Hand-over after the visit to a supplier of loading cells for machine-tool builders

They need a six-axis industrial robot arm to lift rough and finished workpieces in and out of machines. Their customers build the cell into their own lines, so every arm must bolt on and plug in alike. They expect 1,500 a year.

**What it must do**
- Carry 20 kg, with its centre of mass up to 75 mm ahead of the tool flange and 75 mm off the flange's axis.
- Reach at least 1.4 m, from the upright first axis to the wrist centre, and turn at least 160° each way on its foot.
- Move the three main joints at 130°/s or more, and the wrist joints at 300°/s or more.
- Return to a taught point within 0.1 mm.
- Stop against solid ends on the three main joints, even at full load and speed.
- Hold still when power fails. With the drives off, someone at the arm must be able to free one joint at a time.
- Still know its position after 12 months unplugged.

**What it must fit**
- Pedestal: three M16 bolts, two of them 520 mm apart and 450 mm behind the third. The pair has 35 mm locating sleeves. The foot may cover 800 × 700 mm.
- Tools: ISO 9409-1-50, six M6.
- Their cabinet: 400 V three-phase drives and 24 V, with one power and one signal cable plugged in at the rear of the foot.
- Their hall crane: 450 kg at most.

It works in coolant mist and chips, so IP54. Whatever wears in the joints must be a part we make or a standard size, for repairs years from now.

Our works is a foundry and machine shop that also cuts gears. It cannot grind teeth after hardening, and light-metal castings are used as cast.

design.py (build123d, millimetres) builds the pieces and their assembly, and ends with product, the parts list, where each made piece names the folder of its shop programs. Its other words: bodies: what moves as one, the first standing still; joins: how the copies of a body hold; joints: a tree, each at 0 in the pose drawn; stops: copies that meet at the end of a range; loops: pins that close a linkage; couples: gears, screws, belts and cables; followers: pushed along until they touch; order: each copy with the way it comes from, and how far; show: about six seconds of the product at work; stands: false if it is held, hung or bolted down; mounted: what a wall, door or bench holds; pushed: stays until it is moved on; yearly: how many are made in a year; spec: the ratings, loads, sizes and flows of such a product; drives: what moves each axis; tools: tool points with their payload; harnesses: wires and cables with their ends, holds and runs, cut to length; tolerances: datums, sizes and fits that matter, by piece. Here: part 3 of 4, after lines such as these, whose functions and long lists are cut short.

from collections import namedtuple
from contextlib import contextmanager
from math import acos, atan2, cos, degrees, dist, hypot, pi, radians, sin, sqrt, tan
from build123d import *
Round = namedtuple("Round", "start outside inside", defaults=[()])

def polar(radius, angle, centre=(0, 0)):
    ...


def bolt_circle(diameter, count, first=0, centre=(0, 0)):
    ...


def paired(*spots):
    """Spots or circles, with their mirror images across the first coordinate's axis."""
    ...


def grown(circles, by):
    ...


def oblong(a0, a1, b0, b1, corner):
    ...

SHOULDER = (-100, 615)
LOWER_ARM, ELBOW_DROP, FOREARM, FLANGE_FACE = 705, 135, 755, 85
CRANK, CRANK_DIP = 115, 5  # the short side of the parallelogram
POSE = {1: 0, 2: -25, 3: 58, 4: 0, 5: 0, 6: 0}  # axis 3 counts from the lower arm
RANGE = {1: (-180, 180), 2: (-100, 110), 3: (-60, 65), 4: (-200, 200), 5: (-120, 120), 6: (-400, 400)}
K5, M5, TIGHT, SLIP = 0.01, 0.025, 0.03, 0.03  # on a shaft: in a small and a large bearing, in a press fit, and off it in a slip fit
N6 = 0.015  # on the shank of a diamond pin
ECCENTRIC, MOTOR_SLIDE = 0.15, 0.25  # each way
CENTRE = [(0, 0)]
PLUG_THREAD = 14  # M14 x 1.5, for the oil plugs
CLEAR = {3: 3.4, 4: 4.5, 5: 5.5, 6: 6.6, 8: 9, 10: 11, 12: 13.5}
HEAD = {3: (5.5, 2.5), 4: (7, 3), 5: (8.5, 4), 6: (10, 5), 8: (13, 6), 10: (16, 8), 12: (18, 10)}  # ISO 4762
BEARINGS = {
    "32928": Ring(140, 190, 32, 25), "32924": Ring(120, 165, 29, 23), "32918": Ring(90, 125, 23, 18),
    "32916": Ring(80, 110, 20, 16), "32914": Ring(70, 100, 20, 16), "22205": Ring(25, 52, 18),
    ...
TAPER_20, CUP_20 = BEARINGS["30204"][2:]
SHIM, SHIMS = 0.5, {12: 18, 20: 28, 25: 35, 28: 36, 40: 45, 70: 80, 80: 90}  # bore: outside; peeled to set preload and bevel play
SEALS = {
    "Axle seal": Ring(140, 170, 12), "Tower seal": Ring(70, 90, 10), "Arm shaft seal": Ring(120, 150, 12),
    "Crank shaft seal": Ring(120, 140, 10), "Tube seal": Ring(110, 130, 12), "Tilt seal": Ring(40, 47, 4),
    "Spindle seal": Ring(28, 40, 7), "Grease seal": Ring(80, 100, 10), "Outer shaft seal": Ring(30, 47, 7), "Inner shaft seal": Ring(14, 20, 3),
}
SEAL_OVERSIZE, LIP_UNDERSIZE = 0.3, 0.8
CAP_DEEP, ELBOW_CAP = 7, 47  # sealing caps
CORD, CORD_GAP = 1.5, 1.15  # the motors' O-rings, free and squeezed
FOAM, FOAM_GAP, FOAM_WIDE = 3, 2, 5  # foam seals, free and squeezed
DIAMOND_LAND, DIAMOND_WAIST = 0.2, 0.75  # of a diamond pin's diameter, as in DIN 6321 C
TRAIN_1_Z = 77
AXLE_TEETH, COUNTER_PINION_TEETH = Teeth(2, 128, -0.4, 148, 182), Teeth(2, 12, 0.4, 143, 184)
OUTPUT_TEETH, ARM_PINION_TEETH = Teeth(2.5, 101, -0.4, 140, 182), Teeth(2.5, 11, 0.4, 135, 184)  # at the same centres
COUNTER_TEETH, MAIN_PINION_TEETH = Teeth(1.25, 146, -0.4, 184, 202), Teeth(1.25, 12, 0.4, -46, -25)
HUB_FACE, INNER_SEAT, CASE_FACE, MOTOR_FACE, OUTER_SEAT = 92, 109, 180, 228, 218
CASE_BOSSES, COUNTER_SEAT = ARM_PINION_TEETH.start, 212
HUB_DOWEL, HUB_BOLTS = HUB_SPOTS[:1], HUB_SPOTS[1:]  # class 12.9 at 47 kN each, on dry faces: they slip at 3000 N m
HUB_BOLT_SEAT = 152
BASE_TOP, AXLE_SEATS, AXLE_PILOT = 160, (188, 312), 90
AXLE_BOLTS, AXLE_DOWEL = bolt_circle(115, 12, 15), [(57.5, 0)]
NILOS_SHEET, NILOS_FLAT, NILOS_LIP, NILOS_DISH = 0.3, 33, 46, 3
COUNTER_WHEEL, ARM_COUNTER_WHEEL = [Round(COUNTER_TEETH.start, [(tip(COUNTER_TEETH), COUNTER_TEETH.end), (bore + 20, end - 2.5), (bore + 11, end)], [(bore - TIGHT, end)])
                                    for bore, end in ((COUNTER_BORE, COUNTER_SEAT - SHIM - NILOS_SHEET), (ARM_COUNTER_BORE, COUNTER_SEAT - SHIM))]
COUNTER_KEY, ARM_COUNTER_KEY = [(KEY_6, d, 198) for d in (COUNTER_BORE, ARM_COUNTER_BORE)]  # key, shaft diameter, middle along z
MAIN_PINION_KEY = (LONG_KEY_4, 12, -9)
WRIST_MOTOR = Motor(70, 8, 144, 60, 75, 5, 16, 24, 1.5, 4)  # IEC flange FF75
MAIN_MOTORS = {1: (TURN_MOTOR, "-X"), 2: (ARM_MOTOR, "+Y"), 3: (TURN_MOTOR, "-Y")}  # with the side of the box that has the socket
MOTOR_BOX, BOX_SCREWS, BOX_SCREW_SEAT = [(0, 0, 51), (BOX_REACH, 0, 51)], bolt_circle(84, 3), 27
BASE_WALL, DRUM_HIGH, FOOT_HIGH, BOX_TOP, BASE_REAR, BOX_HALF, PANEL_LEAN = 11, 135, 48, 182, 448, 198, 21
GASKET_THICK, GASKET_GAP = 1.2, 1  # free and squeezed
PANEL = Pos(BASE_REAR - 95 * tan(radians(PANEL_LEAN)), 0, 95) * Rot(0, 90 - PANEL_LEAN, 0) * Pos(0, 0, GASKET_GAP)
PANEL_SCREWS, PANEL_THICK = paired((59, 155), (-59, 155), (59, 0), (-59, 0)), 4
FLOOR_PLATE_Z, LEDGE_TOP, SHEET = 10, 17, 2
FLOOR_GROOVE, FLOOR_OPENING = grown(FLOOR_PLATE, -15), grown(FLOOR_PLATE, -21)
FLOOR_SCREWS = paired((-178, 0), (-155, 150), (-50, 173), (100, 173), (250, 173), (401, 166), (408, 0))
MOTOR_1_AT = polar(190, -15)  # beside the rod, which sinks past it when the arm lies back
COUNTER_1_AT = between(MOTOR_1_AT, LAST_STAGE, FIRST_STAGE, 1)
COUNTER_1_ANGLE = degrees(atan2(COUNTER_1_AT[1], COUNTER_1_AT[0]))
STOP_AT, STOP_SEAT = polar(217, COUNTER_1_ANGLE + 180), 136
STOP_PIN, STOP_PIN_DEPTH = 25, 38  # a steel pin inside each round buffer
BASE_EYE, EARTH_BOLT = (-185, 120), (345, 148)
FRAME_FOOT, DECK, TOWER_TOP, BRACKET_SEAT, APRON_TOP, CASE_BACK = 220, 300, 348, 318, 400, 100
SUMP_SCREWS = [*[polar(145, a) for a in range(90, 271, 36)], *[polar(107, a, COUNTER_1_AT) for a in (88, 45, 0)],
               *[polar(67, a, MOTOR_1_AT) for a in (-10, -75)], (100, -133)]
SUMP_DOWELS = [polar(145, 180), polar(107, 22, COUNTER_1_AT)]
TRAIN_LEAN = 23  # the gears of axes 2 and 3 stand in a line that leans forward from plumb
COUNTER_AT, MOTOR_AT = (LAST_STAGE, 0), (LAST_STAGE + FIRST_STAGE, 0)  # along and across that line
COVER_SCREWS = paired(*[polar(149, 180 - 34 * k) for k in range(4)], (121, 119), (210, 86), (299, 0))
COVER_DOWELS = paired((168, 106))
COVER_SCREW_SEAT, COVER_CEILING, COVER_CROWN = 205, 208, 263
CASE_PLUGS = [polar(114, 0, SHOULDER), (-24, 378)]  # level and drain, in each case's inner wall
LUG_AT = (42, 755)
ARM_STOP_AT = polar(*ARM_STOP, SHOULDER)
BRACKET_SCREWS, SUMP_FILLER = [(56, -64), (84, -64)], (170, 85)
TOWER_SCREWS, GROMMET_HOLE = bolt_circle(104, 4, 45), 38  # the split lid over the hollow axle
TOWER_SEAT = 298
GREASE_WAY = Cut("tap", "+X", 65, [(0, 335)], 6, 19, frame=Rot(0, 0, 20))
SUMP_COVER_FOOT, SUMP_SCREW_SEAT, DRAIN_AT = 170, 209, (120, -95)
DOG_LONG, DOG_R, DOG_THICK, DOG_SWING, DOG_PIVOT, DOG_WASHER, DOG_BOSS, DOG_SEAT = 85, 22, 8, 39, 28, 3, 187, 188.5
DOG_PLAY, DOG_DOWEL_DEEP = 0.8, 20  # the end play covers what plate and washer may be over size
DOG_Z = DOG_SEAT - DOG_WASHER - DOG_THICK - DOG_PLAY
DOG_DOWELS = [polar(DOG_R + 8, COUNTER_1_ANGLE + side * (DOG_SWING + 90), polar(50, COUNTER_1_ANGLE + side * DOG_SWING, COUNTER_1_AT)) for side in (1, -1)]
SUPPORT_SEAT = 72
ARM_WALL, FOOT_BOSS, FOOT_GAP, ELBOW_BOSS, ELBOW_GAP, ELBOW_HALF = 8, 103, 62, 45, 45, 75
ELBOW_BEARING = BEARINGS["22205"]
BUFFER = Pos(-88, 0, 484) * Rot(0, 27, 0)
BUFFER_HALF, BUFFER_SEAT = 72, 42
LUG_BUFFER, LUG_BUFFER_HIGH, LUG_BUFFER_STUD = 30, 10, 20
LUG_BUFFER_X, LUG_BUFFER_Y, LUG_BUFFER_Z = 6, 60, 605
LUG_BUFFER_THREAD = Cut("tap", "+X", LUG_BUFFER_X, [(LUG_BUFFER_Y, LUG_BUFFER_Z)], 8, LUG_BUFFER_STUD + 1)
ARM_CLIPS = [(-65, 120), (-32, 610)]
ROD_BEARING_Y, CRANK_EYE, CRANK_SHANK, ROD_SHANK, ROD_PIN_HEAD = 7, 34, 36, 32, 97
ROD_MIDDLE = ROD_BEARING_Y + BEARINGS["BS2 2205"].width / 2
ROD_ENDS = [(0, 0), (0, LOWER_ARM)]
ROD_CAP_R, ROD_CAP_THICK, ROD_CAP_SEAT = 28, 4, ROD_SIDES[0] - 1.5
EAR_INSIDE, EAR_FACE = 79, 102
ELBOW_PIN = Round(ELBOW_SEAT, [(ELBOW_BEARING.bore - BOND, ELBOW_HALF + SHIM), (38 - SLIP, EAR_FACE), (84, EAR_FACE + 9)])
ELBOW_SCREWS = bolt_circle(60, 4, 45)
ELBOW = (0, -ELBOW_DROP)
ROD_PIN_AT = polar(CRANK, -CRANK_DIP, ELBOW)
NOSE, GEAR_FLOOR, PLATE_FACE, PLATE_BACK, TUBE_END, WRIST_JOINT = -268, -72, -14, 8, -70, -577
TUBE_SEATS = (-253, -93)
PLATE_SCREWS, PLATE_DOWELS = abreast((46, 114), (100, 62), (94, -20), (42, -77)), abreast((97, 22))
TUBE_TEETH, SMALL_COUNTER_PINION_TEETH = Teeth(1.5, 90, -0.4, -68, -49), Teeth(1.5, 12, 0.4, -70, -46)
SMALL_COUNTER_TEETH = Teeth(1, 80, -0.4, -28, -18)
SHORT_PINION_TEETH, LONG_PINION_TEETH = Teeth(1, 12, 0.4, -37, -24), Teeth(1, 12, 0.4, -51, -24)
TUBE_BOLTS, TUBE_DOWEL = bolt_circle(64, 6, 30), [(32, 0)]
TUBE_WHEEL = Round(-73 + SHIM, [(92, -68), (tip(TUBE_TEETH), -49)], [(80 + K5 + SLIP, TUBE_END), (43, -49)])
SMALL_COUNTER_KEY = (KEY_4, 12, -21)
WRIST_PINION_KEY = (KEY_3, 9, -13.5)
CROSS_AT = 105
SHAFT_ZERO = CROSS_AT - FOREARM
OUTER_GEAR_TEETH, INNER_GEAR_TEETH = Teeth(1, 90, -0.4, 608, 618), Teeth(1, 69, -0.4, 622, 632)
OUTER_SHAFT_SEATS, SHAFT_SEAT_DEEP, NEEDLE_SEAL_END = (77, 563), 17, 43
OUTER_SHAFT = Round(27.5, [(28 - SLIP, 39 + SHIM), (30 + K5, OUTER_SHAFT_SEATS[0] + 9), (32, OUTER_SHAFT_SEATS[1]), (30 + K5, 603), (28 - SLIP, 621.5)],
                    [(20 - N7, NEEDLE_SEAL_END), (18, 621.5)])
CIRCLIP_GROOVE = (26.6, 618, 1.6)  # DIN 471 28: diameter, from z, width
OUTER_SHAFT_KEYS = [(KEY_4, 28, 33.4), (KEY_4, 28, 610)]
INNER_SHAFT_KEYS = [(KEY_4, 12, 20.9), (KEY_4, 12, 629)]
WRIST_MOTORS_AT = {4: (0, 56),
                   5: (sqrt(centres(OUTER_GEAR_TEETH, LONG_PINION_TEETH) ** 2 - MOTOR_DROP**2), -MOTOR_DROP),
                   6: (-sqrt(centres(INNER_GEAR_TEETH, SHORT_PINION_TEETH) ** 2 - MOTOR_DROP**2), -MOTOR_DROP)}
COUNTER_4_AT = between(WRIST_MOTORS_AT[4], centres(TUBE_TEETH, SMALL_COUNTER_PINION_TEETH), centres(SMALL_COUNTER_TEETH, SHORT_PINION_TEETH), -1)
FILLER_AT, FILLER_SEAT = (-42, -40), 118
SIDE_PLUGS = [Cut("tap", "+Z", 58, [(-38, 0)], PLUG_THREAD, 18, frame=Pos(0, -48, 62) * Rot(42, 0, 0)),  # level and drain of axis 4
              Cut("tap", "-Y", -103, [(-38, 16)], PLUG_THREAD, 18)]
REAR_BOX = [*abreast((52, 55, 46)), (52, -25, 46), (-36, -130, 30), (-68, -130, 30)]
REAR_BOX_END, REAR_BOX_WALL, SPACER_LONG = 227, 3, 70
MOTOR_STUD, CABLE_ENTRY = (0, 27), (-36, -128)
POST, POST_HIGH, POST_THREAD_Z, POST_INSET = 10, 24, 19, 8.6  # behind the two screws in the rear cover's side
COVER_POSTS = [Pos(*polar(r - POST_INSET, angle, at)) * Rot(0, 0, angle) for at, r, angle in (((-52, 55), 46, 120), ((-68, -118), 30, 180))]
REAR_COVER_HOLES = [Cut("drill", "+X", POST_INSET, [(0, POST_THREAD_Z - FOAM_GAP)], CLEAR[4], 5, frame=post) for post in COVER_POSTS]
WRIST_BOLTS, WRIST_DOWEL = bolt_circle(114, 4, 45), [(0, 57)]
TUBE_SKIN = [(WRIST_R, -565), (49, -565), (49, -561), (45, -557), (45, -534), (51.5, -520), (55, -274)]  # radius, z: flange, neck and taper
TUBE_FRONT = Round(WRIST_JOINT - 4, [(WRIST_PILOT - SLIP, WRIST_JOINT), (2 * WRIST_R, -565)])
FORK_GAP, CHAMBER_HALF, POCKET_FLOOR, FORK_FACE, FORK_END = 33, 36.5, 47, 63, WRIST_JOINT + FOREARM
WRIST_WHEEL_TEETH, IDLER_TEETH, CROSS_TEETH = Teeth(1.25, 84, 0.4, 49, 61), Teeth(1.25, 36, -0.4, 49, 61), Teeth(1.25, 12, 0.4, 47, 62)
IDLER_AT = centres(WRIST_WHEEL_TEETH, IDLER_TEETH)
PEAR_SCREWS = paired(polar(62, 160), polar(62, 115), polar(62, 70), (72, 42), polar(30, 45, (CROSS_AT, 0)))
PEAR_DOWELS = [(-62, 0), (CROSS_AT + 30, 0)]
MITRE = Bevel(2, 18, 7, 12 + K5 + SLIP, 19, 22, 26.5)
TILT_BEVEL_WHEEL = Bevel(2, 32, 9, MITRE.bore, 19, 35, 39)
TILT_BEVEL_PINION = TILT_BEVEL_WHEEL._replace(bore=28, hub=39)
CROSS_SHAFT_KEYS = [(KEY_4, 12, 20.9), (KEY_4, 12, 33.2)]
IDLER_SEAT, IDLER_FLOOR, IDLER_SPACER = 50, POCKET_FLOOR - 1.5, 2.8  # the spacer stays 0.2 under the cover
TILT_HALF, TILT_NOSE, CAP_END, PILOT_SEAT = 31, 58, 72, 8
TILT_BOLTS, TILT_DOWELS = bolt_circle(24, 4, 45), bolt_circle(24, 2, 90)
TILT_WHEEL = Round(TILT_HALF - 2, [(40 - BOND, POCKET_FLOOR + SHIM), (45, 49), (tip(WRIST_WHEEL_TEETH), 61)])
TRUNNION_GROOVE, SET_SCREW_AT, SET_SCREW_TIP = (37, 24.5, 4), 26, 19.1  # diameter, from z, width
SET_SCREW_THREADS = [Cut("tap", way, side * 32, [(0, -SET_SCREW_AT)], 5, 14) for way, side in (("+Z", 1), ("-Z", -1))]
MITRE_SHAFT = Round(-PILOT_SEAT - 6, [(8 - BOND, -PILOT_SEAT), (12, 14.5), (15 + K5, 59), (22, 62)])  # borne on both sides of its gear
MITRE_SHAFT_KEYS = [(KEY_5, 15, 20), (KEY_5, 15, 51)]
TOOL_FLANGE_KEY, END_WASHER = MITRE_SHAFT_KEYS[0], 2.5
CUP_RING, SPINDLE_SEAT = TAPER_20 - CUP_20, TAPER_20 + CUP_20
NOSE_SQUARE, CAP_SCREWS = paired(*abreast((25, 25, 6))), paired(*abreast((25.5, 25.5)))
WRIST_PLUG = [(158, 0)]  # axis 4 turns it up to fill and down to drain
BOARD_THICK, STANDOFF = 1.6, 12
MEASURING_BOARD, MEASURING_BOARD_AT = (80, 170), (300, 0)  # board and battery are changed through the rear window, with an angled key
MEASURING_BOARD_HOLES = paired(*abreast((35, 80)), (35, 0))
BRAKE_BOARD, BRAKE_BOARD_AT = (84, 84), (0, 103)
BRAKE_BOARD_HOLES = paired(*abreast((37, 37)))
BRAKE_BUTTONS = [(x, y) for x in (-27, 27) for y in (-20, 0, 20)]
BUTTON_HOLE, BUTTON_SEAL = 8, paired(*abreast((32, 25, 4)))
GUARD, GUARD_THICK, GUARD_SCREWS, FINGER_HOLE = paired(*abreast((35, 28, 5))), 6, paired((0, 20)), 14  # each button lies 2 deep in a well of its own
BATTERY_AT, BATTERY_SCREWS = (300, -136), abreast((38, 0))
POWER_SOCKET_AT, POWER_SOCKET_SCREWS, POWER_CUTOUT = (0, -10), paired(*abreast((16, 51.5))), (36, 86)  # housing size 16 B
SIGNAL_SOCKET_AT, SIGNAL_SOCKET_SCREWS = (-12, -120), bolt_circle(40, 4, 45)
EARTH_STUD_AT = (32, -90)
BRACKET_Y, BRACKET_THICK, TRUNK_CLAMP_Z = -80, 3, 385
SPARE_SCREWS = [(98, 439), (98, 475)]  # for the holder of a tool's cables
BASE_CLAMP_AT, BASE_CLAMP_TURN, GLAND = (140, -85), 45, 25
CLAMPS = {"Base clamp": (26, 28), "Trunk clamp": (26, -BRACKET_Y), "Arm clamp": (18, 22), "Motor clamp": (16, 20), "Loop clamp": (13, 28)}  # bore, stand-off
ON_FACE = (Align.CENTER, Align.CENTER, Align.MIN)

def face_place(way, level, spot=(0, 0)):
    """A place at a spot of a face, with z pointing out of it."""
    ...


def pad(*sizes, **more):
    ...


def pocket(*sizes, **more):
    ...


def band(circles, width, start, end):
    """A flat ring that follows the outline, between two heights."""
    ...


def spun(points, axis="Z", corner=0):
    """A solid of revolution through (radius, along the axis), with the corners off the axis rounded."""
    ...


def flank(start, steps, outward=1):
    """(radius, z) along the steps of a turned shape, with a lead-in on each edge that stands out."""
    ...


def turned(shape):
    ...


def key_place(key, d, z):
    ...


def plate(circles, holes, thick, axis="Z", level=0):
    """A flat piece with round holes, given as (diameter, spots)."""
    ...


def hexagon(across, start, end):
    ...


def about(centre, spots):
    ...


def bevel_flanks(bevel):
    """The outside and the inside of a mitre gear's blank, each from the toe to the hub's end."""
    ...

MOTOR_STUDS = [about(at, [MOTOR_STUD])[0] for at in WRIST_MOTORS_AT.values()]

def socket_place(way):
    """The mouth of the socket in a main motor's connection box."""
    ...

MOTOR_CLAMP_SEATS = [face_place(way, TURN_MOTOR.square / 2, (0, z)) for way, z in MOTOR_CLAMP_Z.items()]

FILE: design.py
def raceway(ring, gap):
    r, w, rib = (ring.bore + 0.45 * (ring.outside - ring.bore)) / 2 + gap, ring.cup or ring.width, (ring.outside - ring.bore) / 10
    end = w if gap else ring.width
    beyond = [(r + rib, end)] if ring.cup else [(r + rib, 0.7 * w + gap), (r, 0.75 * w + gap), (r, end)]  # a cone lifts out of its cup
    return [(r, 0), (r, 0.25 * w - gap), (r + rib, 0.3 * w - gap), *beyond]


def make_inner_ring(size):
    ring = BEARINGS[size]
    return spun(raceway(ring, 0) + flank(0, [(ring.bore, ring.width)], -1)[::-1])


def make_outer_ring(size):
    """A cup's back lies at z = 0."""
    ring = BEARINGS[size]
    return spun(flank(0, [(ring.outside, ring.cup or ring.width)]) + raceway(ring, 0.04)[::-1])


def make_seal(name):
    """Drawn free: the rim is squeezed in its seat, and the lip is spread by its shaft."""
    bore, outside, w, _ = SEALS[name]
    r, rim = (bore - LIP_UNDERSIZE) / 2, (outside + SEAL_OVERSIZE) / 2
    t = (rim - r) / 4
    return spun([(r + t, 0), (rim, 0), (rim, w), (rim - t, w), (rim - t, w / 4), (r + 2 * t, w / 4), (r + t, 0.8 * w), (r, 0.8 * w), (r, 0.6 * w)])


def make_v_ring():
    """Drawn free: it is stretched onto the axle, and its lip presses on the sump cover."""
    return spun([(68.8, 0), (76, 0), (76, 5), (73, 5.5), (89, 9), (89, 10.4), (68.8, 6.5)])


def make_elbow_seal():
    return spun([(18.5, 0), (23, 0), (23, 2), (21.5, 2.3), (31, 3.5), (31, 4.3), (18.5, 3)])

def make_nilos_ring():
    """The cone's back lies on z = 0. The dish clears the cage, and the lip runs on the cup's face."""
    t, bore, flat, lip, dish = NILOS_SHEET, (BEARINGS["30204"].bore + 0.1) / 2, NILOS_FLAT / 2, NILOS_LIP / 2, NILOS_DISH
    return spun([(bore, -t), (flat, -t), (flat + dish, -dish), (lip, -dish), (lip, TAPER_20 - CUP_20),
                 (lip - t, TAPER_20 - CUP_20), (lip - t, t - dish), (flat + dish + t / 2, t - dish), (flat + t / 2, 0), (bore, 0)])


def make_sealing_cap(d):
    return turned(Round(0, [(d + SEAL_OVERSIZE, CAP_DEEP)], [(d - 4, CAP_DEEP - 2), (0, CAP_DEEP)]))


def make_screw(d, length):
    head, key = HEAD[d]
    with BuildPart() as screw:
        add(turned(Round(-length, [(d, 0), (head, d)])))
        add(hexagon(key, 0.45 * d, d), mode=Mode.SUBTRACT)
    return screw.part


def make_dowel(d, length):
    return turned(Round(0, [(d, length)]))


def make_diamond_pin(d, length):
    """The half that stands out bears on two narrow lands, so that its hole may lie off along x."""
    head, land = d - SLIP, DIAMOND_LAND * d / 2
    side = [(land, -head / 2), (DIAMOND_WAIST * d / 2, 0), (land, head / 2)]
    with BuildPart() as pin:
        add(turned(Round(0, [(d + N6, length / 2), (head, length)])))
        with BuildSketch(Plane.XY.offset(length / 2)):
            with PolarLocations(0, 2):
                Polygon(*side[::-1], (d, -d), (d, d), align=None)
        extrude(amount=length / 2, mode=Mode.SUBTRACT)
    return pin.part


def make_washer(bore, outside, thick):
    return plate([(0, 0, outside / 2)], [(bore, CENTRE)], thick)


def make_nut(d, across, thick):
    with BuildPart() as nut:
        add(hexagon(across, 0, thick))
        Hole(d / 2)
    return nut.part


def make_circlip():
    with BuildPart() as clip:
        add(make_washer(CIRCLIP_GROOVE[0], 34, 1.5))
        with Locations((-15, 0)):
            Box(10, 4, 4, mode=Mode.SUBTRACT)
    return clip.part


def make_drain_plug():
    with BuildPart() as plug:
        add(turned(Round(-10.5, [(PLUG_THREAD, 0), (19, 4.5)])))
        add(hexagon(6, -1, 4.5), mode=Mode.SUBTRACT)
    return plug.part


def make_oil_plug():
    with BuildPart() as plug:
        add(turned(Round(-8, [(PLUG_THREAD, 0)])))
        add(hexagon(7, -4, 0), mode=Mode.SUBTRACT)
    return plug.part


def make_set_screw():
    with BuildPart() as screw:
        add(spun([(0, -12), (0.6, -12), (2.5, -10.1), (2.5, 0), (0, 0)]))
        add(hexagon(2.5, -3, 0), mode=Mode.SUBTRACT)
    return screw.part


def make_grease_nipple():
    with BuildPart() as nipple:
        add(turned(Round(-5.5, [(6, 1), (4.5, 7), (6.5, 10.5)])))
        add(hexagon(7, 0, 3))
    return nipple.part


def make_cover_post():
    with BuildPart() as post:
        add(turned(Round(0, [(7, 4), (POST, POST_HIGH)], [(4, 11), (0, POST_HIGH)])))
        pocket([(0, POST_THREAD_Z, 2)], "X", -POST, POST, 0)
    return post.part


def make_o_ring(bore):
    with BuildPart() as ring:
        Torus((bore + CORD) / 2, CORD / 2)
    return ring.part


def make_shim(bore):
    return make_washer(bore + 0.1, SHIMS[bore], SHIM)


def make_floor_seal():
    return band(FLOOR_GROOVE, FOAM_WIDE, 0, FOAM)


def make_rear_seal():
    return band(grown(REAR_BOX, -FOAM_WIDE / 2), FOAM_WIDE, 0, FOAM)


def make_grommet():
    return turned(Round(-3, [(GROMMET_HOLE + 6, 0), (GROMMET_HOLE + 0.4, SHEET), (GROMMET_HOLE + 6, SHEET + 3)], [(CLAMPS["Trunk clamp"][0] - 1, SHEET + 3)]))


def make_lug_buffer():
    return turned(Round(-LUG_BUFFER_STUD, [(LUG_BUFFER_THREAD.d, 0), (LUG_BUFFER, LUG_BUFFER_HIGH)]))


def make_hoist_ring():
    with BuildPart() as ring:
        add(turned(Round(-17, [(12, 0), (32, 8), (24, 26)])))
        with Locations((30, 0, 25)):
            Torus(21, 5, rotation=(90, 0, 0))
    return ring.part


def make_eye_bolt():
    with BuildPart() as bolt:
        add(turned(Round(-13, [(8, 0), (20, 6)])))
        with Locations((0, 0, 20)):
            Torus(14, 4, rotation=(90, 0, 0))
    return bolt.part


def make_hex_spacer():
    with BuildPart() as spacer:
        add(hexagon(8, 0, SPACER_LONG))
        add(turned(Round(-9, [(5, 1)])))
        with Locations((0, 0, SPACER_LONG)):
            Hole(2.5, 12)
    return spacer.part


def make_clamp(name):
    """Two lined halves on an M6 stud, closed round the bundle by two screws; the bundle runs along x."""
    bore, reach = CLAMPS[name]
    with BuildPart() as clamp:
        add(hexagon(10, 0, reach - bore / 2 - 1))
        add(turned(Round(-9, [(6, 1)])))
        pad([(0, reach, bore / 2 + 3)], "X", -7, 7, 0)
        with Locations((0, 0, reach)):
            Box(10, bore + 18, 5)
            Box(14, bore + 18, 0.6, mode=Mode.SUBTRACT)
        pocket([(0, reach, bore / 2)], "X", -7, 7, 0)
        with Locations(*paired((0, bore / 2 + 6, reach))):
            add(turned(Round(-2.5, [(3, 2), (5, 5)])))
    return clamp.part


def make_gland():
    with BuildPart() as gland:
        add(turned(Round(-8, [(GLAND, 0), (27, 18)])))
        add(hexagon(30, 0, 5))
        Hole(CLAMPS["Arm clamp"][0] / 2)
    return gland.part


def make_power_socket():
    with BuildPart() as socket:
        add(plate(oblong(-22.5, 22.5, -58.5, 58.5, 5), [(CLEAR[4], POWER_SOCKET_SCREWS)], 5))
        pad(oblong(-21, 21, -45, 45, 5), "Z", 5, 27, 0)
        pocket(oblong(-17, 17, -41, 41, 3), "Z", 27, 14, 0)
        pad(oblong(-17, 17, -42, 42, 3), "Z", 0, -8, 0)
    return socket.part


def make_signal_socket():
    with BuildPart() as socket:
        add(plate(oblong(-18, 18, -18, 18, 4), [(CLEAR[4], SIGNAL_SOCKET_SCREWS)], 5))
        add(turned(Round(-8, [(23, 0), (27, 32)], [(0, 18), (21, 32)])))
    return socket.part


def make_brake_button():
    with BuildPart() as button:
        Box(12, 12, 6, align=ON_FACE)
        add(turned(Round(5, [(BUTTON_HOLE - 1, 16)])))
    return button.part


def make_battery():
    with BuildPart() as pack:
        add(plate(oblong(-44, 44, -18, 18, 4), [(CLEAR[3], BATTERY_SCREWS)], BOARD_THICK))
        pad(oblong(-30, 30, -17, 17, 5), "Z", 1, 20, 0, edge=4)
    return pack.part


# ================================================================ Places, joins and order of assembly
# Screws and plugs go in with locking and sealing compound; the faces of covers, wrist flange and rear plate get liquid sealant.
# Between metal pieces, "glue" is retaining compound.

LOWER = Pos(SHOULDER[0], 0, SHOULDER[1]) * Rot(0, -POSE[2], 0)
LEVER = LOWER * Rot(0, CRANK_DIP - POSE[3], 0)
ROD = Pos((LEVER * Pos(CRANK, 0, 0)).position) * Rot(0, -POSE[2], 0)
UPPER = LOWER * Pos(0, 0, LOWER_ARM) * Rot(0, -POSE[3], 0) * Pos(0, 0, ELBOW_DROP)
WRIST = UPPER * Pos(-FOREARM, 0, 0)
FLOOR, FLIP = Location(), Rot(180, 0, 0)
AXIS_4 = UPPER * face_place("+X", 0)
FLOOR_PLATE_AT = Pos(0, 0, FLOOR_PLATE_Z - SHEET)
STOP_DOG = Pos(*COUNTER_1_AT, DOG_Z) * Rot(0, 0, COUNTER_1_ANGLE)
REAR_PLATE_AT = AXIS_4 * Pos(0, 0, PLATE_BACK + WRIST_MOTOR.length)

placed, carrier, joins, joints, couples, loops, benches = {}, {}, [], [], [], [], [[]]


def point(place, *at):
    return [round(v, 4) for v in (place * Pos(*at)).position] if at else point(place, 0, 0, 0)


def heading(place, way=(0, 0, 1)):
    return [round(v, 7) for v in (place * Pos(*way)).position - place.position]


def copy_of(piece, on, place):
    """Adds a copy, on a body or on the body of another copy."""
    placed.setdefault(piece, []).append(place)
    name = f"{piece}-{len(placed[piece])}"
    carrier[name] = on
    return name


def body_of(name):
    return body_of(carrier[name]) if name in carrier else name


def step(names, source=None, travel=60, **more):
    """One step of the order; the copies come from where the z of `source` points."""
    benches[-1].append({"put": names, **({"from": heading(source), "travel": travel} if source is not None else {}), **more})


def put(piece, on, place, source=None, travel=60, press=None, glue=None, **more):
    name = copy_of(piece, on, place)
    step([name], source, travel, **more)
    if press or glue:
        joins.append([name, press or glue, "press" if press else "glue"])
    return name


@contextmanager
def bench(group, source=None, travel=100, **more):
    """What is put inside is built aside, and then goes in as one."""
    benches.append([])
    yield
    steps = benches.pop()
    benches[-1].append({"group": group, "steps": steps})
    step(["@" + group], source, travel, **more)


def put_many(piece, on, frame, way, level, spots, travel=40, join=None):
    names = [copy_of(piece, on, frame * face_place(way, level, spot)) for spot in spots]
    step(names, frame * face_place(way, level), travel)
    joins.extend([name, on, join] for name in names if join)
    return names


def put_screws(d, length, on, frame, way, level, spots):
    return put_many(f"Screw M{d}x{length}", on, frame, way, level, spots, length + 5)


def put_screws_sideways(d, length, on, frame, level, spots):
    """Screws in the tube's neck, which are brought in from the side and tightened with an angled key."""
    for x, y in spots:
        put(f"Screw M{d}x{length}", on, frame * Pos(x, y, level), path=[heading(frame, (0, 0, length + 5)), heading(frame, (0, 3 * y, 0))])


def put_dowels(d, length, on, frame, way, level, spots):
    put_many(f"Dowel {d}x{length}", on, frame, way, level - int(way[0] + "1") * length / 2, spots, length, "press")


def put_locators(d, length, on, frame, way, level, spots):
    """A dowel at the first spot places a cover. A diamond pin at the second only clocks it, so their distance may stray."""
    put_dowels(d, length, on, frame, way, level, spots[:1])
    dowel, mouth = [frame * face_place(way, level, spot) for spot in spots]
    in_line = Plane(mouth.position, dowel.position - mouth.position, heading(mouth)).location
    put(f"Diamond pin {d}x{length}", on, in_line * Pos(0, 0, -length / 2), mouth, length, on)


def from_floor(axis, z, width, source):
    """The place of a ring between z and z + width, standing on the floor of a seat that opens toward the source."""
    return axis * Pos(0, 0, z) if heading(axis.inverse() * source)[2] > 0 else axis * Pos(0, 0, z + width) * Rot(0, 180, 0)


def put_bearing(size, axis, z, housing, shaft, source, travel=40, facing=None, inner="press", cup_only=False):
    """facing: the way a cup opens, if not toward the source. inner: how the inner ring sits; None if it slides.
    cup_only: the cone is pressed onto its shaft on the bench, and is then only set into the cup. Gives the inner ring."""
    place = from_floor(axis, z, BEARINGS[size].width, facing or source)
    rings = [copy_of(f"Bearing {size} {ring}", on, place) for ring, on in (("outer", housing), ("inner", shaft))]
    joins.extend(join for join in ([rings[0], housing, "press"], [rings[1], shaft, inner]) if join[2])
    step(rings[:1] if cup_only else rings, source, travel)
    return rings[1]


def put_counter_bearing(centre_line, z, housing, shaft, source, travel, **how):
    """centre_line: the countershaft's axis, with x pointing away from the large wheel."""
    with bench(f"eccentric ring {len(placed.get('Eccentric ring', ())) + 1}", source, travel):
        ring = put("Eccentric ring", housing, from_floor(centre_line * Pos(0, ECCENTRIC), z, TAPER_20, source), glue=housing)
        return put_bearing("30204", centre_line, z, ring, shaft, source, **how)


def put_seal(name, axis, z, housing, source, travel=30):
    put(name, housing, axis * Pos(0, 0, z), source, travel, housing)


def put_shim(bore, shaft, axis, z, source):
    put(f"Shim {bore}", shaft, axis * Pos(0, 0, z), source, 40)


def put_key(seat, shaft, axis, endwise=0):
    """endwise: how far the key is first slid in along the shaft."""
    way_in = {"path": [heading(axis, (4, 0, 0)), heading(axis, (0, 0, endwise))]} if endwise else {"source": axis * Rot(0, 90, 0), "travel": 8}
    put(f"Key {seat[0].width}x{seat[0].length}", shaft, axis * key_place(*seat), press=shaft, **way_in)


def in_mesh(axis, teeth, mate_axis, mate):
    """A gear's place, turned about its axis until its teeth fall into the gaps of its mate."""
    toward = [(one.inverse() * other * Pos(0, 0, 1)).position for one, other in ((axis, mate_axis), (mate_axis, axis))]
    own, mates = [degrees(atan2(p.Y, p.X)) for p in toward]
    return axis * Rot(0, 0, (own + (mates * mate.count - 180) / teeth.count) % (360 / teeth.count))


def hinge(name, on, moves, axis, z=0, **more):
    joints.append({"name": name, "type": "hinge", "on": on, "moves": moves, "at": point(axis, 0, 0, z), "axis": heading(axis), **more})


def main_axis(number, on, moves, axis, z=0):
    hinge(f"axis {number}", on, moves, axis, z, range=[end - POSE[number] for end in RANGE[number]],
          after={f"axis {other}": 0 for other in POSE if other != number})


def geared(body, on, axis, z, drive, ratio, *pair):
    hinge(body, on, body, axis, z)
    couples.append({"follows": body, "drive": drive, "ratio": ratio, "between": list(pair)})


def keyed(body, on, axis, seat, shaft):
    hinge(body, on, body, axis, seat[2])
    loops.append({"between": [shaft, body], "at": point(axis, seat[1] / 2, 0, seat[2]), "axis": heading(axis)})


motors = {}


def put_motor(number, name, motor, on, seat, pinion, teeth, key, wheel, wheel_axis, wheel_teeth):
    body, turned_to = f"rotor {number}", in_mesh(seat, teeth, wheel_axis, wheel_teeth)
    with bench(f"motor {number}", seat, 60):
        unit = [copy_of(name, on, seat), copy_of(name + " rotor", body, turned_to)]
        step(unit)
        put(f"O ring {motor.pilot}", on, seat * Pos(0, 0, -CORD_GAP / 2), seat * FLIP, 30)
        with bench(f"pinion {number}", seat * FLIP, 40):  # chilled in nitrogen and shrunk into the warmed shaft, not pressed, which spares the motor's bearings
            gear = put(pinion, body, turned_to, press=unit[1])
            put_key(key, gear, turned_to)
    put_screws(motor.screw, 16 if motor is WRIST_MOTOR else 25, on, seat, "+Z", motor.flange, bolt_circle(motor.circle, 4, -45))
    geared(body, on, seat, 20, body_of(wheel), -wheel_teeth.count / teeth.count, gear, wheel)
    motors[number] = (unit, seat)


def put_countershaft(number, piece, axis, source, drive, ratio, wheel, cone=None):
    body = f"countershaft {number}"
    gear, blank, key = ("Counter wheel", COUNTER_WHEEL, COUNTER_KEY) if number == 1 else ("Arm counter wheel", ARM_COUNTER_WHEEL, ARM_COUNTER_KEY)
    with bench(body, source):
        shaft = put(piece, body, axis)
        put_key(key, shaft, axis)
        put(gear, body, axis, axis, press=shaft)
        put_shim(20, shaft, axis, blank.outside[-1][1], axis)
        if cone:
            put("Countershaft seal", shaft, axis * Pos(0, 0, COUNTER_SEAT), axis, 30)
            step([cone], axis, 30)
    geared(body, "frame", axis, COUNTER_SEAT, drive, ratio, shaft, wheel)


def put_main_motor(number, seat, wheel, counter):
    motor, way = MAIN_MOTORS[number]
    put_motor(number, f"Axis {number} motor", motor, "frame", seat, "Main pinion", MAIN_PINION_TEETH, MAIN_PINION_KEY,
              wheel, counter, COUNTER_TEETH)
    end = seat * Pos(0, 0, motor.length)
    put(f"Axis {number} box", "frame", end, end, 30)
    put_screws(5, 35, "frame", end, "+Z", BOX_SCREW_SEAT, BOX_SCREWS)


def put_rod_cap(on, pin):
    seat = pin * Pos(0, 0, ROD_CAP_SEAT)
    put("Rod washer", on, seat, seat * FLIP, 20)
    put("Rod cap", on, seat * FLIP, seat * FLIP, 20)
    put_screws(10, 16, on, seat * FLIP, "+Z", ROD_CAP_THICK, CENTRE)


def put_tower_cover(turn):
    half, over_apron = Rot(0, 0, turn) * Pos(0, 0, TOWER_TOP), [[0, 0, 70], [-325, 0, 0]]
    put("Tower cover", "frame", half, path=[heading(half, (0, 24, 0)), [-75, 0, 0], *over_apron])
    step([copy_of("Screw M4x10", "frame", half * Pos(*spot, SHEET)) for spot in TOWER_SCREWS[:2]], path=over_apron)


def put_clamp(name, on, seat, sheet=0):
    put(name, on, seat, seat, 12)
    if sheet:
        put("Nut M6", on, seat * FLIP * Pos(0, 0, sheet), seat * FLIP, 10)


def put_standoffs(on, place, spots):
    names = [copy_of("Standoff", on, place * Pos(*spot)) for spot in spots]
    step(names, place * FLIP, 20)
    joins.extend([name, on, "press"] for name in names)


def build_axis_1():
    train = Pos(0, 0, TRAIN_1_Z)
    centre_line = train * Pos(*COUNTER_1_AT) * Rot(0, 0, COUNTER_1_ANGLE)
    counter = in_mesh(centre_line, COUNTER_PINION_TEETH, train, AXLE_TEETH)
    base, axle = put("Base", "base", FLOOR), "Axle wheel-1"
    put_dowels(10, 24, base, FLOOR, "+Z", BASE_TOP, AXLE_DOWEL)
    put_many("Earth bolt", base, FLOOR, "+Z", BOX_TOP - 1, [EARTH_BOLT], 25)
    put_many("Nut M8", base, FLOOR, "-Z", BOX_TOP - BASE_WALL, [EARTH_BOLT], BOX_TOP)
    pin = put(f"Dowel {STOP_PIN}x90", base, Pos(*STOP_AT, STOP_SEAT - STOP_PIN_DEPTH), FLOOR, press=base)
    put("Stop buffer", base, Pos(*STOP_AT, STOP_SEAT), FLOOR, press=pin)
    main_axis(1, "base", "frame", FLOOR, FRAME_FOOT)
    hinge("stop dog", "frame", "stop dog", STOP_DOG, DOG_THICK / 2, range=[-DOG_SWING, DOG_SWING])
    with bench("gear unit", FLOOR):
        frame = put("Frame", "frame", FLOOR)
        for way, side in (("+Y", -1), ("-Y", 1)):
            put_many("Oil plug", frame, FLOOR, way, side * CASE_BACK, CASE_PLUGS, 15)
            inward = face_place(way, side * CASE_BOSSES, ARM_STOP_AT)
            pin = put(f"Dowel {STOP_PIN}x70", frame, inward, inward * FLIP, 120, frame)
            put("Arm buffer", frame, face_place(way, side * CASE_BACK, ARM_STOP_AT), inward, 40, pin)
        put_many("Oil plug", frame, FLOOR, "+Z", DECK, [SUMP_FILLER], 15)
        put_bearing("32914", FLOOR, AXLE_SEATS[1], frame, axle, FLIP, 130)
        put_seal("Grease seal", FLIP, -TOWER_SEAT - 10, frame, FLIP, 110)
        put_many("Grease nipple", frame, GREASE_WAY.frame, GREASE_WAY.way, GREASE_WAY.level, GREASE_WAY.spots, 12)
        cone = put_counter_bearing(centre_line, COUNTER_SEAT, frame, "Countershaft-1", FLIP, 100, cup_only=True)
        put_countershaft(1, "Countershaft", counter, FLIP, "axis 1", AXLE_TEETH.count / COUNTER_PINION_TEETH.count, axle, cone)
        with bench("axle", FLIP, 150):
            put("Axle wheel", "base", train)
            put_shim(70, axle, FLOOR, AXLE_SEATS[1] - SHIM, FLOOR)
        put_seal("Tower seal", FLIP, -TOWER_TOP, frame, FLOOR)
        put_locators(8, 20, frame, FLOOR, "-Z", FRAME_FOOT, SUMP_DOWELS)
        with bench("sump cover", FLIP):
            cover = put("Sump cover", "frame", FLOOR)
            put_seal("Axle seal", FLOOR, SUMP_COVER_FOOT + 2, cover, FLOOR, 60)
            put_bearing("32928", FLOOR, AXLE_SEATS[0], cover, axle, FLOOR)
            put_counter_bearing(centre_line, COUNTER_PINION_TEETH.start - TAPER_20, cover, "Countershaft-1", FLOOR, 40)
            put_many("Dowel 16x30", cover, FLOOR, "-Z", DOG_BOSS + DOG_DOWEL_DEEP, DOG_DOWELS, 30, "press")
            with bench("stop dog", FLIP, 30):
                put("Dog pin", cover, Pos(*COUNTER_1_AT), press=cover)
                put("Stop dog", "stop dog", STOP_DOG, FLOOR, 30)
                put("Dog washer", cover, Pos(*COUNTER_1_AT, DOG_SEAT - DOG_WASHER), FLOOR, 20)
        put_screws(8, 25, frame, FLOOR, "-Z", SUMP_SCREW_SEAT, SUMP_SCREWS)
        put_many("Drain plug", frame, FLOOR, "-Z", SUMP_SCREW_SEAT, [DRAIN_AT])
        put("V ring", "base", Pos(0, 0, BASE_TOP), FLIP, press=axle)
    put_screws(12, 50, base, FLOOR, "-Z", 128, AXLE_BOLTS)
    put_tower_cover(0)
    with bench("cable bracket", FLOOR):
        bracket = put("Cable bracket", "frame", FLOOR)
        put_clamp("Trunk clamp", bracket, face_place("+Y", BRACKET_Y, (0, TRUNK_CLAMP_Z)) * Rot(0, 0, -90), BRACKET_THICK)
        put_screws(6, 10, bracket, FLOOR, "-Y", BRACKET_Y - BRACKET_THICK, SPARE_SCREWS)
        put_many("Nut M6", bracket, FLOOR, "+Y", BRACKET_Y, SPARE_SCREWS, 10)
    put_screws(6, 16, frame, FLOOR, "+Z", BRACKET_SEAT + BRACKET_THICK, BRACKET_SCREWS)
    seat = train * Pos(*MOTOR_1_AT, MOTOR_FACE)
    put_main_motor(1, seat, "Counter wheel-1", counter)
    put_clamp("Motor clamp", frame, seat * MOTOR_CLAMP_SEATS[0])
    put_clamp("Loop clamp", frame, seat * MOTOR_CLAMP_SEATS[1] * Rot(0, 0, 215))
    put_many("Eye bolt", base, FLOOR, "+Z", STOP_SEAT, [BASE_EYE], 20)


def build_gear_case(number, side, hub, link, drive):
    """The train of axis 2 or 3, pushed in from outside and bolted to its link."""
    frame, shaft, wheel = "Frame-1", f"Arm countershaft-{number - 1}", f"Output wheel-{number - 1}"
    along = polar(1, TRAIN_LEAN - 90)
    case = Plane(LOWER.position, (along[0], 0, along[1]), (0, side, 0)).location
    centre_line = case * Pos(*COUNTER_AT)
    counter = in_mesh(centre_line, ARM_PINION_TEETH, hub, OUTPUT_TEETH)
    cone = put_bearing("32924", case, INNER_SEAT, frame, wheel, case, 80, cup_only=True)
    put_counter_bearing(centre_line, CASE_BOSSES - TAPER_20, frame, shaft, case, 70, inner="glue")  # this cone lies behind the wheel
    with bench(f"output wheel {number}", case):
        put("Output wheel", link, hub)
        step([cone], hub * FLIP)
        put_dowels(10, 24, wheel, hub, "-Z", HUB_FACE, HUB_DOWEL)
        put_seal("Shaft cap", hub, OUTER_SEAT + 10, wheel, hub)
        put_shim(70, wheel, hub, OUTER_SEAT - SHIM, hub)
    put_screws(10, 80, link, hub, "+Z", HUB_BOLT_SEAT, HUB_BOLTS)
    put_countershaft(number, "Arm countershaft", counter, case, drive, -OUTPUT_TEETH.count / ARM_PINION_TEETH.count, wheel)
    put_locators(8, 20, frame, case, "+Z", CASE_FACE, COVER_DOWELS)
    with bench(f"case cover {number}", case):
        cover = put("Case cover", frame, case)
        put_bearing("32914", case, OUTER_SEAT, cover, wheel, case * FLIP, 70)
        put_counter_bearing(centre_line, COUNTER_SEAT, cover, shaft, case * FLIP, 70)
    put_screws(10, 40, frame, case, "+Z", COVER_SCREW_SEAT, COVER_SCREWS)
    put_main_motor(number, case * Pos(*MOTOR_AT, MOTOR_FACE), f"Arm counter wheel-{number - 1}", counter)
    put("Hoist ring", frame, face_place("+Y" if side > 0 else "-Y", side * CASE_FACE, LUG_AT) * Rot(0, 0, -30 * side), case)


def build_shoulder():
    near, far = LOWER * face_place("-Y", 0), LEVER * face_place("+Y", 0)
    pins = [ROD * face_place("+Y", 0, end) for end in ROD_ENDS]
    main_axis(2, "frame", "lower arm", near)
    hinge("crank", "frame", "crank", far, INNER_SEAT)
    hinge("rod", "crank", "rod", pins[0], ROD_MIDDLE)
    loops.append({"between": ["rod", "upper arm"], "at": point(pins[1], 0, 0, ROD_MIDDLE), "axis": heading(pins[1])})
    with bench("lower arm", LOWER, 300):
        arm = put("Lower arm", "lower arm", LOWER)
        put_bearing("61828", far, SUPPORT_SEAT, arm, "Bearing carrier-1", far)
        for k, way in enumerate(("-Y", "+Y"), 1):
            elbow = LOWER * face_place(way, 0, (0, LOWER_ARM))
            put_seal("Elbow cap", elbow, ELBOW_GAP + 2, arm, elbow, 40)
            put_bearing("22205", elbow, ELBOW_PIN.start, arm, f"Elbow pin-{k}", elbow, inner="glue")
        for spot, wall in zip(ARM_CLIPS, (FOOT_GAP, ELBOW_GAP)):
            put_clamp("Arm clamp", arm, LOWER * face_place("+Y", -wall, spot) * Rot(0, 0, -90))
        put("Elbow buffer", arm, LOWER * BUFFER, LOWER * BUFFER * Rot(0, -90, 0), 80)
        for way, side in (("+Y", 1), ("-Y", -1)):
            put_many("Buffer sleeve", arm, LOWER * BUFFER, way, side * BUFFER_HALF, CENTRE, 15)
            put_screws(6, 16, arm, LOWER * BUFFER, way, side * (BUFFER_HALF + 7), CENTRE)
        put_many("Lug buffer", arm, LOWER, "+X", LUG_BUFFER_X, LUG_BUFFER_THREAD.spots)
    put_seal("Arm shaft seal", near, 96.5, "Frame-1", near, 90)
    build_gear_case(2, -1, near, arm, "axis 2")
    with bench("bearing carrier", far, 110):
        sleeve = put("Bearing carrier", "frame", far, press="Frame-1")
        put_seal("Crank shaft seal", far, 97, sleeve, far)
    with bench("crank and rod", path=[[0, -34, 0], heading(LOWER, (200, 0, 100))]):
        crank = put("Crank", "crank", LEVER)
        put("Crank pin", crank, pins[0], near, press=crank)
        with bench("rod", near):
            rod = put("Parallel rod", "rod", ROD)
            for place, pin in zip(pins, ("Crank pin-1", "Rod pin-1")):
                put_bearing("BS2 2205", place, ROD_BEARING_Y, rod, pin, far)
        put_rod_cap(crank, pins[0])
    build_gear_case(3, 1, far, crank, "crank")


# Each gear of the wrist, turned into mesh from the flange back to the drive shafts.
SPINDLE, TILT = WRIST * face_place("-X", 0), WRIST * face_place("+Y", 0)
ROLL = in_mesh(WRIST * face_place("-Y", 0), MITRE, SPINDLE, MITRE)
SIDES = {5: ("+Y", TILT, TILT_BEVEL_WHEEL), 6: ("-Y", ROLL, MITRE)}
IDLERS = {n: in_mesh(WRIST * face_place(way, 0, (IDLER_AT, 0)), IDLER_TEETH, wheel, WRIST_WHEEL_TEETH) for n, (way, wheel, _) in SIDES.items()}
CROSS = {n: in_mesh(WRIST * face_place(way, 0, (CROSS_AT, 0)), CROSS_TEETH, IDLERS[n], IDLER_TEETH) for n, (way, _, _) in SIDES.items()}
SHAFTS = {n: in_mesh(AXIS_4 * Pos(0, 0, SHAFT_ZERO), bevel, CROSS[n], bevel) for n, (_, _, bevel) in SIDES.items()}

def build_upper_arm():
    rear, front = AXIS_4, AXIS_4 * FLIP
    counter = in_mesh(AXIS_4 * Pos(*COUNTER_4_AT), SMALL_COUNTER_PINION_TEETH, AXIS_4, TUBE_TEETH)
    tube, outer, inner, shaft = "Forearm tube-1", "Outer shaft-1", "Inner shaft-1", "Small countershaft-1"
    main_axis(3, "lower arm", "upper arm", UPPER * face_place("-Y", 0, ELBOW))
    main_axis(4, "upper arm", "forearm", AXIS_4, TUBE_SEATS[0])
    with bench("upper arm", UPPER, 200):
        housing = put("Arm housing", "upper arm", UPPER)
        put_bearing("32918", AXIS_4, TUBE_SEATS[0], housing, tube, front, 60)
        put_seal("Tube seal", AXIS_4, NOSE + 1, housing, front)
        put_bearing("32916", AXIS_4, TUBE_SEATS[1], housing, tube, rear, 100)
        put_bearing("6001", counter, GEAR_FLOOR - 8, housing, shaft, rear, 80, inner="glue")
        with bench("forearm tube", front, 280):
            put("Forearm tube", "forearm", AXIS_4)
            put_bearing("61906", SHAFTS[5], OUTER_SHAFT_SEATS[0], tube, outer, front)
            put("Outer shaft", "shaft 5", SHAFTS[5], rear, 560)
            put_bearing("61906", SHAFTS[5], OUTER_SHAFT_SEATS[1], tube, outer, rear, 60)
            put_seal("Outer shaft seal", front, -TUBE_FRONT.start - 7, tube, front, 60)
            put_seal("Outer shaft seal", rear, TUBE_END - 7, tube, rear, 60)
            put_seal("Inner shaft seal", SHAFTS[5] * FLIP, -NEEDLE_SEAL_END, outer, front)
            put_bearing("HK1412", SHAFTS[5], OUTER_SHAFT.start, outer, inner, front)
            put_shim(28, outer, SHAFTS[5], TILT_BEVEL_PINION.end, front)
            for seat in OUTER_SHAFT_KEYS:
                put_key(seat, outer, SHAFTS[5])
            put_dowels(5, 16, tube, AXIS_4, "+Z", TUBE_END, TUBE_DOWEL)
            put_dowels(5, 16, tube, AXIS_4, "-Z", WRIST_JOINT, WRIST_DOWEL)
        put_shim(80, tube, AXIS_4, TUBE_WHEEL.start - SHIM, rear)
        wheel = put("Tube wheel", tube, AXIS_4, rear, 80)
        put_screws(6, 25, tube, AXIS_4, "+Z", -56, TUBE_BOLTS)
        put("Outer gear", "gear 5", SHAFTS[5], rear)
        joins.append([put("Circlip", outer, SHAFTS[5] * Pos(0, 0, CIRCLIP_GROOVE[1] + 0.05), rear), outer, "snap"])
        with bench("inner shaft", rear, 640):
            put("Inner shaft", "shaft 6", SHAFTS[6])
            put_key(INNER_SHAFT_KEYS[1], inner, SHAFTS[6])
            put("Inner gear", "gear 6", SHAFTS[6], rear)
        with bench("countershaft 4", rear):
            put("Small countershaft", "countershaft 4", counter)
            put_key(SMALL_COUNTER_KEY, shaft, counter)
            put("Small counter wheel", shaft, counter, rear, press=shaft)
        geared("countershaft 4", "upper arm", counter, GEAR_FLOOR, "axis 4", -TUBE_TEETH.count / SMALL_COUNTER_PINION_TEETH.count, shaft, wheel)
        put_locators(5, 16, housing, UPPER, "+X", PLATE_FACE, PLATE_DOWELS)
        with bench("motor plate", rear, 40):
            lid = put("Motor plate", housing, UPPER)
            put_bearing("6001", AXIS_4, PLATE_FACE, lid, inner, front)
            put_bearing("6001", counter, PLATE_FACE, lid, shaft, front)
        put_screws(5, 35, housing, UPPER, "+X", PLATE_BACK, PLATE_SCREWS)
        put_many("Oil plug", housing, UPPER, "+Z", FILLER_SEAT, [FILLER_AT])
        for hole in SIDE_PLUGS:
            put_many("Oil plug", housing, UPPER * hole.frame, hole.way, hole.level, hole.spots)
        for number, pinion, teeth, *mate in ((4, "Short pinion", SHORT_PINION_TEETH, "Small counter wheel-1", counter, SMALL_COUNTER_TEETH),
                                             (5, "Long pinion", LONG_PINION_TEETH, "Outer gear-1", SHAFTS[5], OUTER_GEAR_TEETH),
                                             (6, "Short pinion", SHORT_PINION_TEETH, "Inner gear-1", SHAFTS[6], INNER_GEAR_TEETH)):
            put_motor(number, "Wrist motor", WRIST_MOTOR, "upper arm", AXIS_4 * Pos(*WRIST_MOTORS_AT[number], PLATE_BACK), pinion, teeth, WRIST_PINION_KEY, *mate)
        put("Tilt bevel pinion", outer, SHAFTS[5], front, glue=outer)
        put_shim(12, inner, SHAFTS[6], MITRE.end, front)
        put_key(INNER_SHAFT_KEYS[0], inner, SHAFTS[6])
        put("Mitre gear", inner, SHAFTS[6], front, glue=inner)
    for k, way in enumerate(("-Y", "+Y"), 1):
        pin = UPPER * face_place(way, 0, ELBOW)
        put("Elbow seal", housing, pin * Pos(0, 0, EAR_INSIDE) * FLIP, UPPER * Rot(0, 140, 0), 90)
        with bench(f"elbow pin {k}", pin, 60):
            put_shim(ELBOW_BEARING.bore, put("Elbow pin", housing, pin), pin, ELBOW_HALF, pin * FLIP)
        put_screws(6, 16, housing, pin, "+Z", EAR_FACE + 3, ELBOW_SCREWS)
    pin = UPPER * face_place("+Y", 0, ROD_PIN_AT)
    put("Rod pin", housing, pin, pin, 100, housing)
    put_rod_cap(housing, pin)
    with bench("rear plate", rear, 30):
        put("Rear plate", housing, REAR_PLATE_AT)
        put_many("Cable gland", housing, REAR_PLATE_AT, "-Z", 0, [CABLE_ENTRY])
        put_many("Gland nut", housing, REAR_PLATE_AT, "+Z", SHEET, [CABLE_ENTRY])
        for post in COVER_POSTS:
            put("Cover post", housing, REAR_PLATE_AT * post * Pos(0, 0, SHEET), rear, 10)
            put_screws(4, 10, housing, REAR_PLATE_AT * post, "-Z", 0, CENTRE)
    put_many("Hex spacer", housing, REAR_PLATE_AT, "+Z", SHEET, MOTOR_STUDS)


def build_tilt_housing():
    housing, flange = put("Tilt housing", "tilt housing", WRIST), "Tool flange-1"
    put_bearing("698", ROLL, MITRE_SHAFT.start, housing, "Mitre shaft-1", ROLL, 50, inner="glue")
    with bench("spindle", SPINDLE):
        put("Tool flange", "flange", SPINDLE)
        with bench("nose cap", SPINDLE * FLIP):
            cap = put("Nose cap", housing, WRIST)
            put_seal("Spindle seal", SPINDLE * FLIP, 1 - CAP_END, cap, SPINDLE)
        put("Cup ring", housing, SPINDLE * Pos(0, 0, TILT_NOSE - CUP_RING), SPINDLE * FLIP)
        for k, facing in enumerate((SPINDLE, SPINDLE * FLIP), 1):  # a matched pair
            put_bearing("30204", SPINDLE, TILT_NOSE - k * TAPER_20, housing, flange, SPINDLE * FLIP, 60, facing)
        put("Spindle shim", flange, SPINDLE * Pos(0, 0, MITRE.end), SPINDLE * FLIP)
        put_key(TOOL_FLANGE_KEY, flange, SPINDLE)
        put("Spindle mitre gear", flange, SPINDLE, SPINDLE * FLIP, press=flange)
        dish = bevel_flanks(MITRE)[1][1][1]
        put_many("Spindle washer", flange, SPINDLE, "-Z", dish, CENTRE)
        put_screws(5, 10, flange, SPINDLE, "-Z", dish - END_WASHER, CENTRE)
    put_screws(4, 16, housing, WRIST, "-X", -TILT_NOSE - 10, CAP_SCREWS)


def build_wrist_side(number, wheel, drive):
    """Idler, cross shaft, bevel wheel and cover of one cheek."""
    fork, side, cross, idler = "Wrist fork-1", WRIST * face_place(SIDES[number][0], 0), CROSS[number], IDLERS[number]
    shaft, gear = f"Cross shaft-{number - 4}", f"Idler-{number - 4}"
    way_in = [heading(side, (0, 0, -4)), heading(WRIST, (130, 0, 0))]
    bevel = put("Tilt bevel wheel" if number == 5 else "Mitre gear", shaft, cross, glue=shaft, path=way_in)
    with bench(f"cross shaft {number}", side, 60):
        put("Cross shaft", f"cross shaft {number}", cross)
        put_bearing("6001", cross, 39, fork, shaft, side * FLIP)
        if number == 6:
            put("Mitre spacer", shaft, cross, side * FLIP)
        put_key(CROSS_SHAFT_KEYS[6 - number], shaft, cross)
    with bench(f"idler {number}", side, 40):
        pin = put("Idler pin", fork, idler, press=fork)
        with bench(f"idler gear {number}", side, 30):
            put("Idler", f"idler {number}", idler)
            put_bearing("6201", idler, IDLER_SEAT, gear, pin, side, inner=None)
        put("Idler spacer", fork, idler * Pos(0, 0, IDLER_SEAT + BEARINGS["6201"].width), side, 15)
    put_locators(4, 12, fork, side, "+Z", FORK_FACE, PEAR_DOWELS[::-1])
    with bench(f"wrist cover {number}", side, 30):
        cover = put("Wrist cover", fork, side)
        put_bearing("698", cross, FORK_FACE, cover, shaft, side * FLIP)
    put_screws(4, 12, fork, side, "+Z", FORK_FACE + 4, PEAR_SCREWS)
    geared(f"idler {number}", "forearm", idler, 55, drive, -WRIST_WHEEL_TEETH.count / IDLER_TEETH.count, gear, wheel)
    geared(f"cross shaft {number}", "forearm", cross, 43, f"idler {number}", -IDLER_TEETH.count / CROSS_TEETH.count, shaft, gear)
    geared(f"shaft {number}", "forearm", SHAFTS[number], 73, f"cross shaft {number}", -1, "Tilt bevel pinion-1" if number == 5 else "Mitre gear-1", bevel)


def build_wrist():
    housing, tilt_wheel, sleeve = "Tilt housing-1", "Tilt wheel-1", "Trunnion-1"
    keyed("gear 5", "upper arm", SHAFTS[5], OUTER_SHAFT_KEYS[1], "shaft 5")
    keyed("gear 6", "upper arm", SHAFTS[6], INNER_SHAFT_KEYS[1], "shaft 6")
    main_axis(5, "forearm", "tilt housing", TILT)
    main_axis(6, "tilt housing", "flange", SPINDLE, TILT_NOSE)
    with bench("wrist", SPINDLE):
        fork = put("Wrist fork", "forearm", WRIST)
        put_many("Oil plug", fork, WRIST, "+Y", FORK_FACE, WRIST_PLUG, 15)
        for axis, journal in ((TILT, tilt_wheel), (ROLL, sleeve)):
            put_seal("Tilt seal", axis, FORK_GAP + 1, fork, axis, 40)
            put_bearing("61808", axis, 40, fork, journal, axis, inner="glue")
        with bench("tilt housing", SPINDLE, 110):
            build_tilt_housing()
        with bench("tilt wheel", TILT, 50):
            put("Tilt wheel", housing, TILT)
            put_shim(40, tilt_wheel, TILT, POCKET_FLOOR, ROLL)
            put_dowels(5, 16, tilt_wheel, TILT, "-Z", TILT_WHEEL.start, TILT_DOWELS)
        put_screws(5, 35, housing, TILT, "+Z", 56, TILT_BOLTS)
        with bench("mitre shaft", ROLL, 85):
            shaft = put("Mitre shaft", "mitre shaft", ROLL)
            put_key(MITRE_SHAFT_KEYS[1], shaft, ROLL)
            roll_wheel = put("Roll wheel", "roll wheel", ROLL, TILT, 80)
            with bench("trunnion", TILT, 70):
                put("Trunnion", housing, WRIST * face_place("-Y", 0), glue=housing)
                for z in (MITRE.end + BEARINGS["6002"].width, MITRE.end):
                    put_bearing("6002", ROLL, z, sleeve, shaft, TILT)
            put_key(MITRE_SHAFT_KEYS[0], shaft, ROLL, -45)
            mitre = put("Spindle mitre gear", shaft, ROLL, TILT, press=shaft)
        for hole, side in zip(SET_SCREW_THREADS, (1, -1)):
            put_many("Set screw", housing, WRIST, hole.way, side * (SET_SCREW_TIP + 12), hole.spots, 20)
        geared("mitre shaft", "tilt housing", ROLL, 36, "axis 6", -1, mitre, "Spindle mitre gear-1")
        keyed("roll wheel", "forearm", ROLL, MITRE_SHAFT_KEYS[1], "mitre shaft")
        build_wrist_side(5, tilt_wheel, "axis 5")
        build_wrist_side(6, roll_wheel, "roll wheel")
    put_screws_sideways(8, 25, fork, AXIS_4, TUBE_SKIN[0][1], WRIST_BOLTS)


BRAKE_BOARD_PLACE = PANEL * Pos(*BRAKE_BOARD_AT, PANEL_THICK - STANDOFF) * FLIP


def build_electrics():
    """The harness is fed up the open axle from below. Then lid and clamps close round it, and it is plugged to the board before the floor plate shuts."""
    for number, (_, way) in MAIN_MOTORS.items():  # each plug is pushed home and locked by its ring nut, not pressed
        socket = placed[f"Axis {number} box"][0] * socket_place(way)
        put("Motor plug", "frame", socket, socket, 15, f"Axis {number} box-1")
    put("Grommet", "frame", Pos(0, 0, TOWER_TOP), FLOOR, 12)
    put_tower_cover(180)
    put("Connector gasket", "base", PANEL * Pos(0, 0, -GASKET_THICK), PANEL, 10)
    put("Floor seal", "base", Pos(0, 0, FLOOR_PLATE_Z + FOAM_GAP - FOAM), FLIP, 15, glue="Base-1")
    with bench("floor plate", FLIP):
        sheet = put("Floor plate", "base", FLOOR_PLATE_AT)
        for piece, at, holes in (("Measuring board", MEASURING_BOARD_AT, MEASURING_BOARD_HOLES), ("Battery", BATTERY_AT, BATTERY_SCREWS)):
            put_standoffs(sheet, FLOOR_PLATE_AT, about(at, holes))
            put(piece, sheet, FLOOR_PLATE_AT * Pos(*at, STANDOFF), FLOOR)
            put_screws(3, 8, sheet, FLOOR_PLATE_AT, "+Z", STANDOFF + BOARD_THICK, about(at, holes))
        put_clamp("Base clamp", sheet, Pos(*BASE_CLAMP_AT, FLOOR_PLATE_Z) * Rot(0, 0, BASE_CLAMP_TURN), SHEET)
    put_screws(5, 12, sheet, FLOOR_PLATE_AT, "-Z", 0, FLOOR_SCREWS)
    with bench("connector plate", PANEL, 60):
        panel = put("Connector plate", "base", PANEL)
        put_standoffs(panel, BRAKE_BOARD_PLACE * Pos(0, 0, -STANDOFF), BRAKE_BOARD_HOLES)
        with bench("brake board", PANEL * FLIP, 30):
            brakes = put("Brake board", panel, BRAKE_BOARD_PLACE)
            put_many("Brake button", brakes, BRAKE_BOARD_PLACE, "-Z", 0, BRAKE_BUTTONS, join="solder")
            put("Button seal", panel, PANEL * Pos(*BRAKE_BOARD_AT, -FOAM_GAP), PANEL, 15)
        put_screws(3, 8, panel, BRAKE_BOARD_PLACE, "+Z", BOARD_THICK, BRAKE_BOARD_HOLES)
        for piece, at, holes in (("Power socket", POWER_SOCKET_AT, POWER_SOCKET_SCREWS), ("Signal socket", SIGNAL_SOCKET_AT, SIGNAL_SOCKET_SCREWS)):
            put_many(piece, panel, PANEL, "+Z", PANEL_THICK, [at])
            put_screws(4, 10, panel, PANEL, "+Z", PANEL_THICK + 5, about(at, holes))
        guard = PANEL * Pos(*BRAKE_BOARD_AT, PANEL_THICK)
        put("Button guard", panel, guard, PANEL, 15)
        put_screws(4, 10, panel, guard, "+Z", GUARD_THICK, GUARD_SCREWS)
        put_many("Earth screw", panel, PANEL, "-Z", 0, [EARTH_STUD_AT])
    put_screws(5, 12, panel, PANEL, "+Z", PANEL_THICK, PANEL_SCREWS)
    put("Rear seal", "upper arm", REAR_PLATE_AT * Pos(0, 0, SHEET), AXIS_4, 90, glue="Rear plate-1")
    rim = REAR_PLATE_AT * Pos(0, 0, SHEET + FOAM_GAP)
    put("Rear cover", "upper arm", rim, AXIS_4, 90)
    for hole in REAR_COVER_HOLES:
        put_screws(4, 10, "upper arm", rim * hole.frame, hole.way, hole.level - 0.35, hole.spots)
    put_many("Sealing washer", "upper arm", AXIS_4, "+Z", REAR_BOX_END, MOTOR_STUDS, 10)
    put_screws(5, 12, "upper arm", AXIS_4, "+Z", REAR_BOX_END + 1, MOTOR_STUDS)


build_axis_1()
build_shoulder()
build_upper_arm()
build_wrist()
build_electrics()
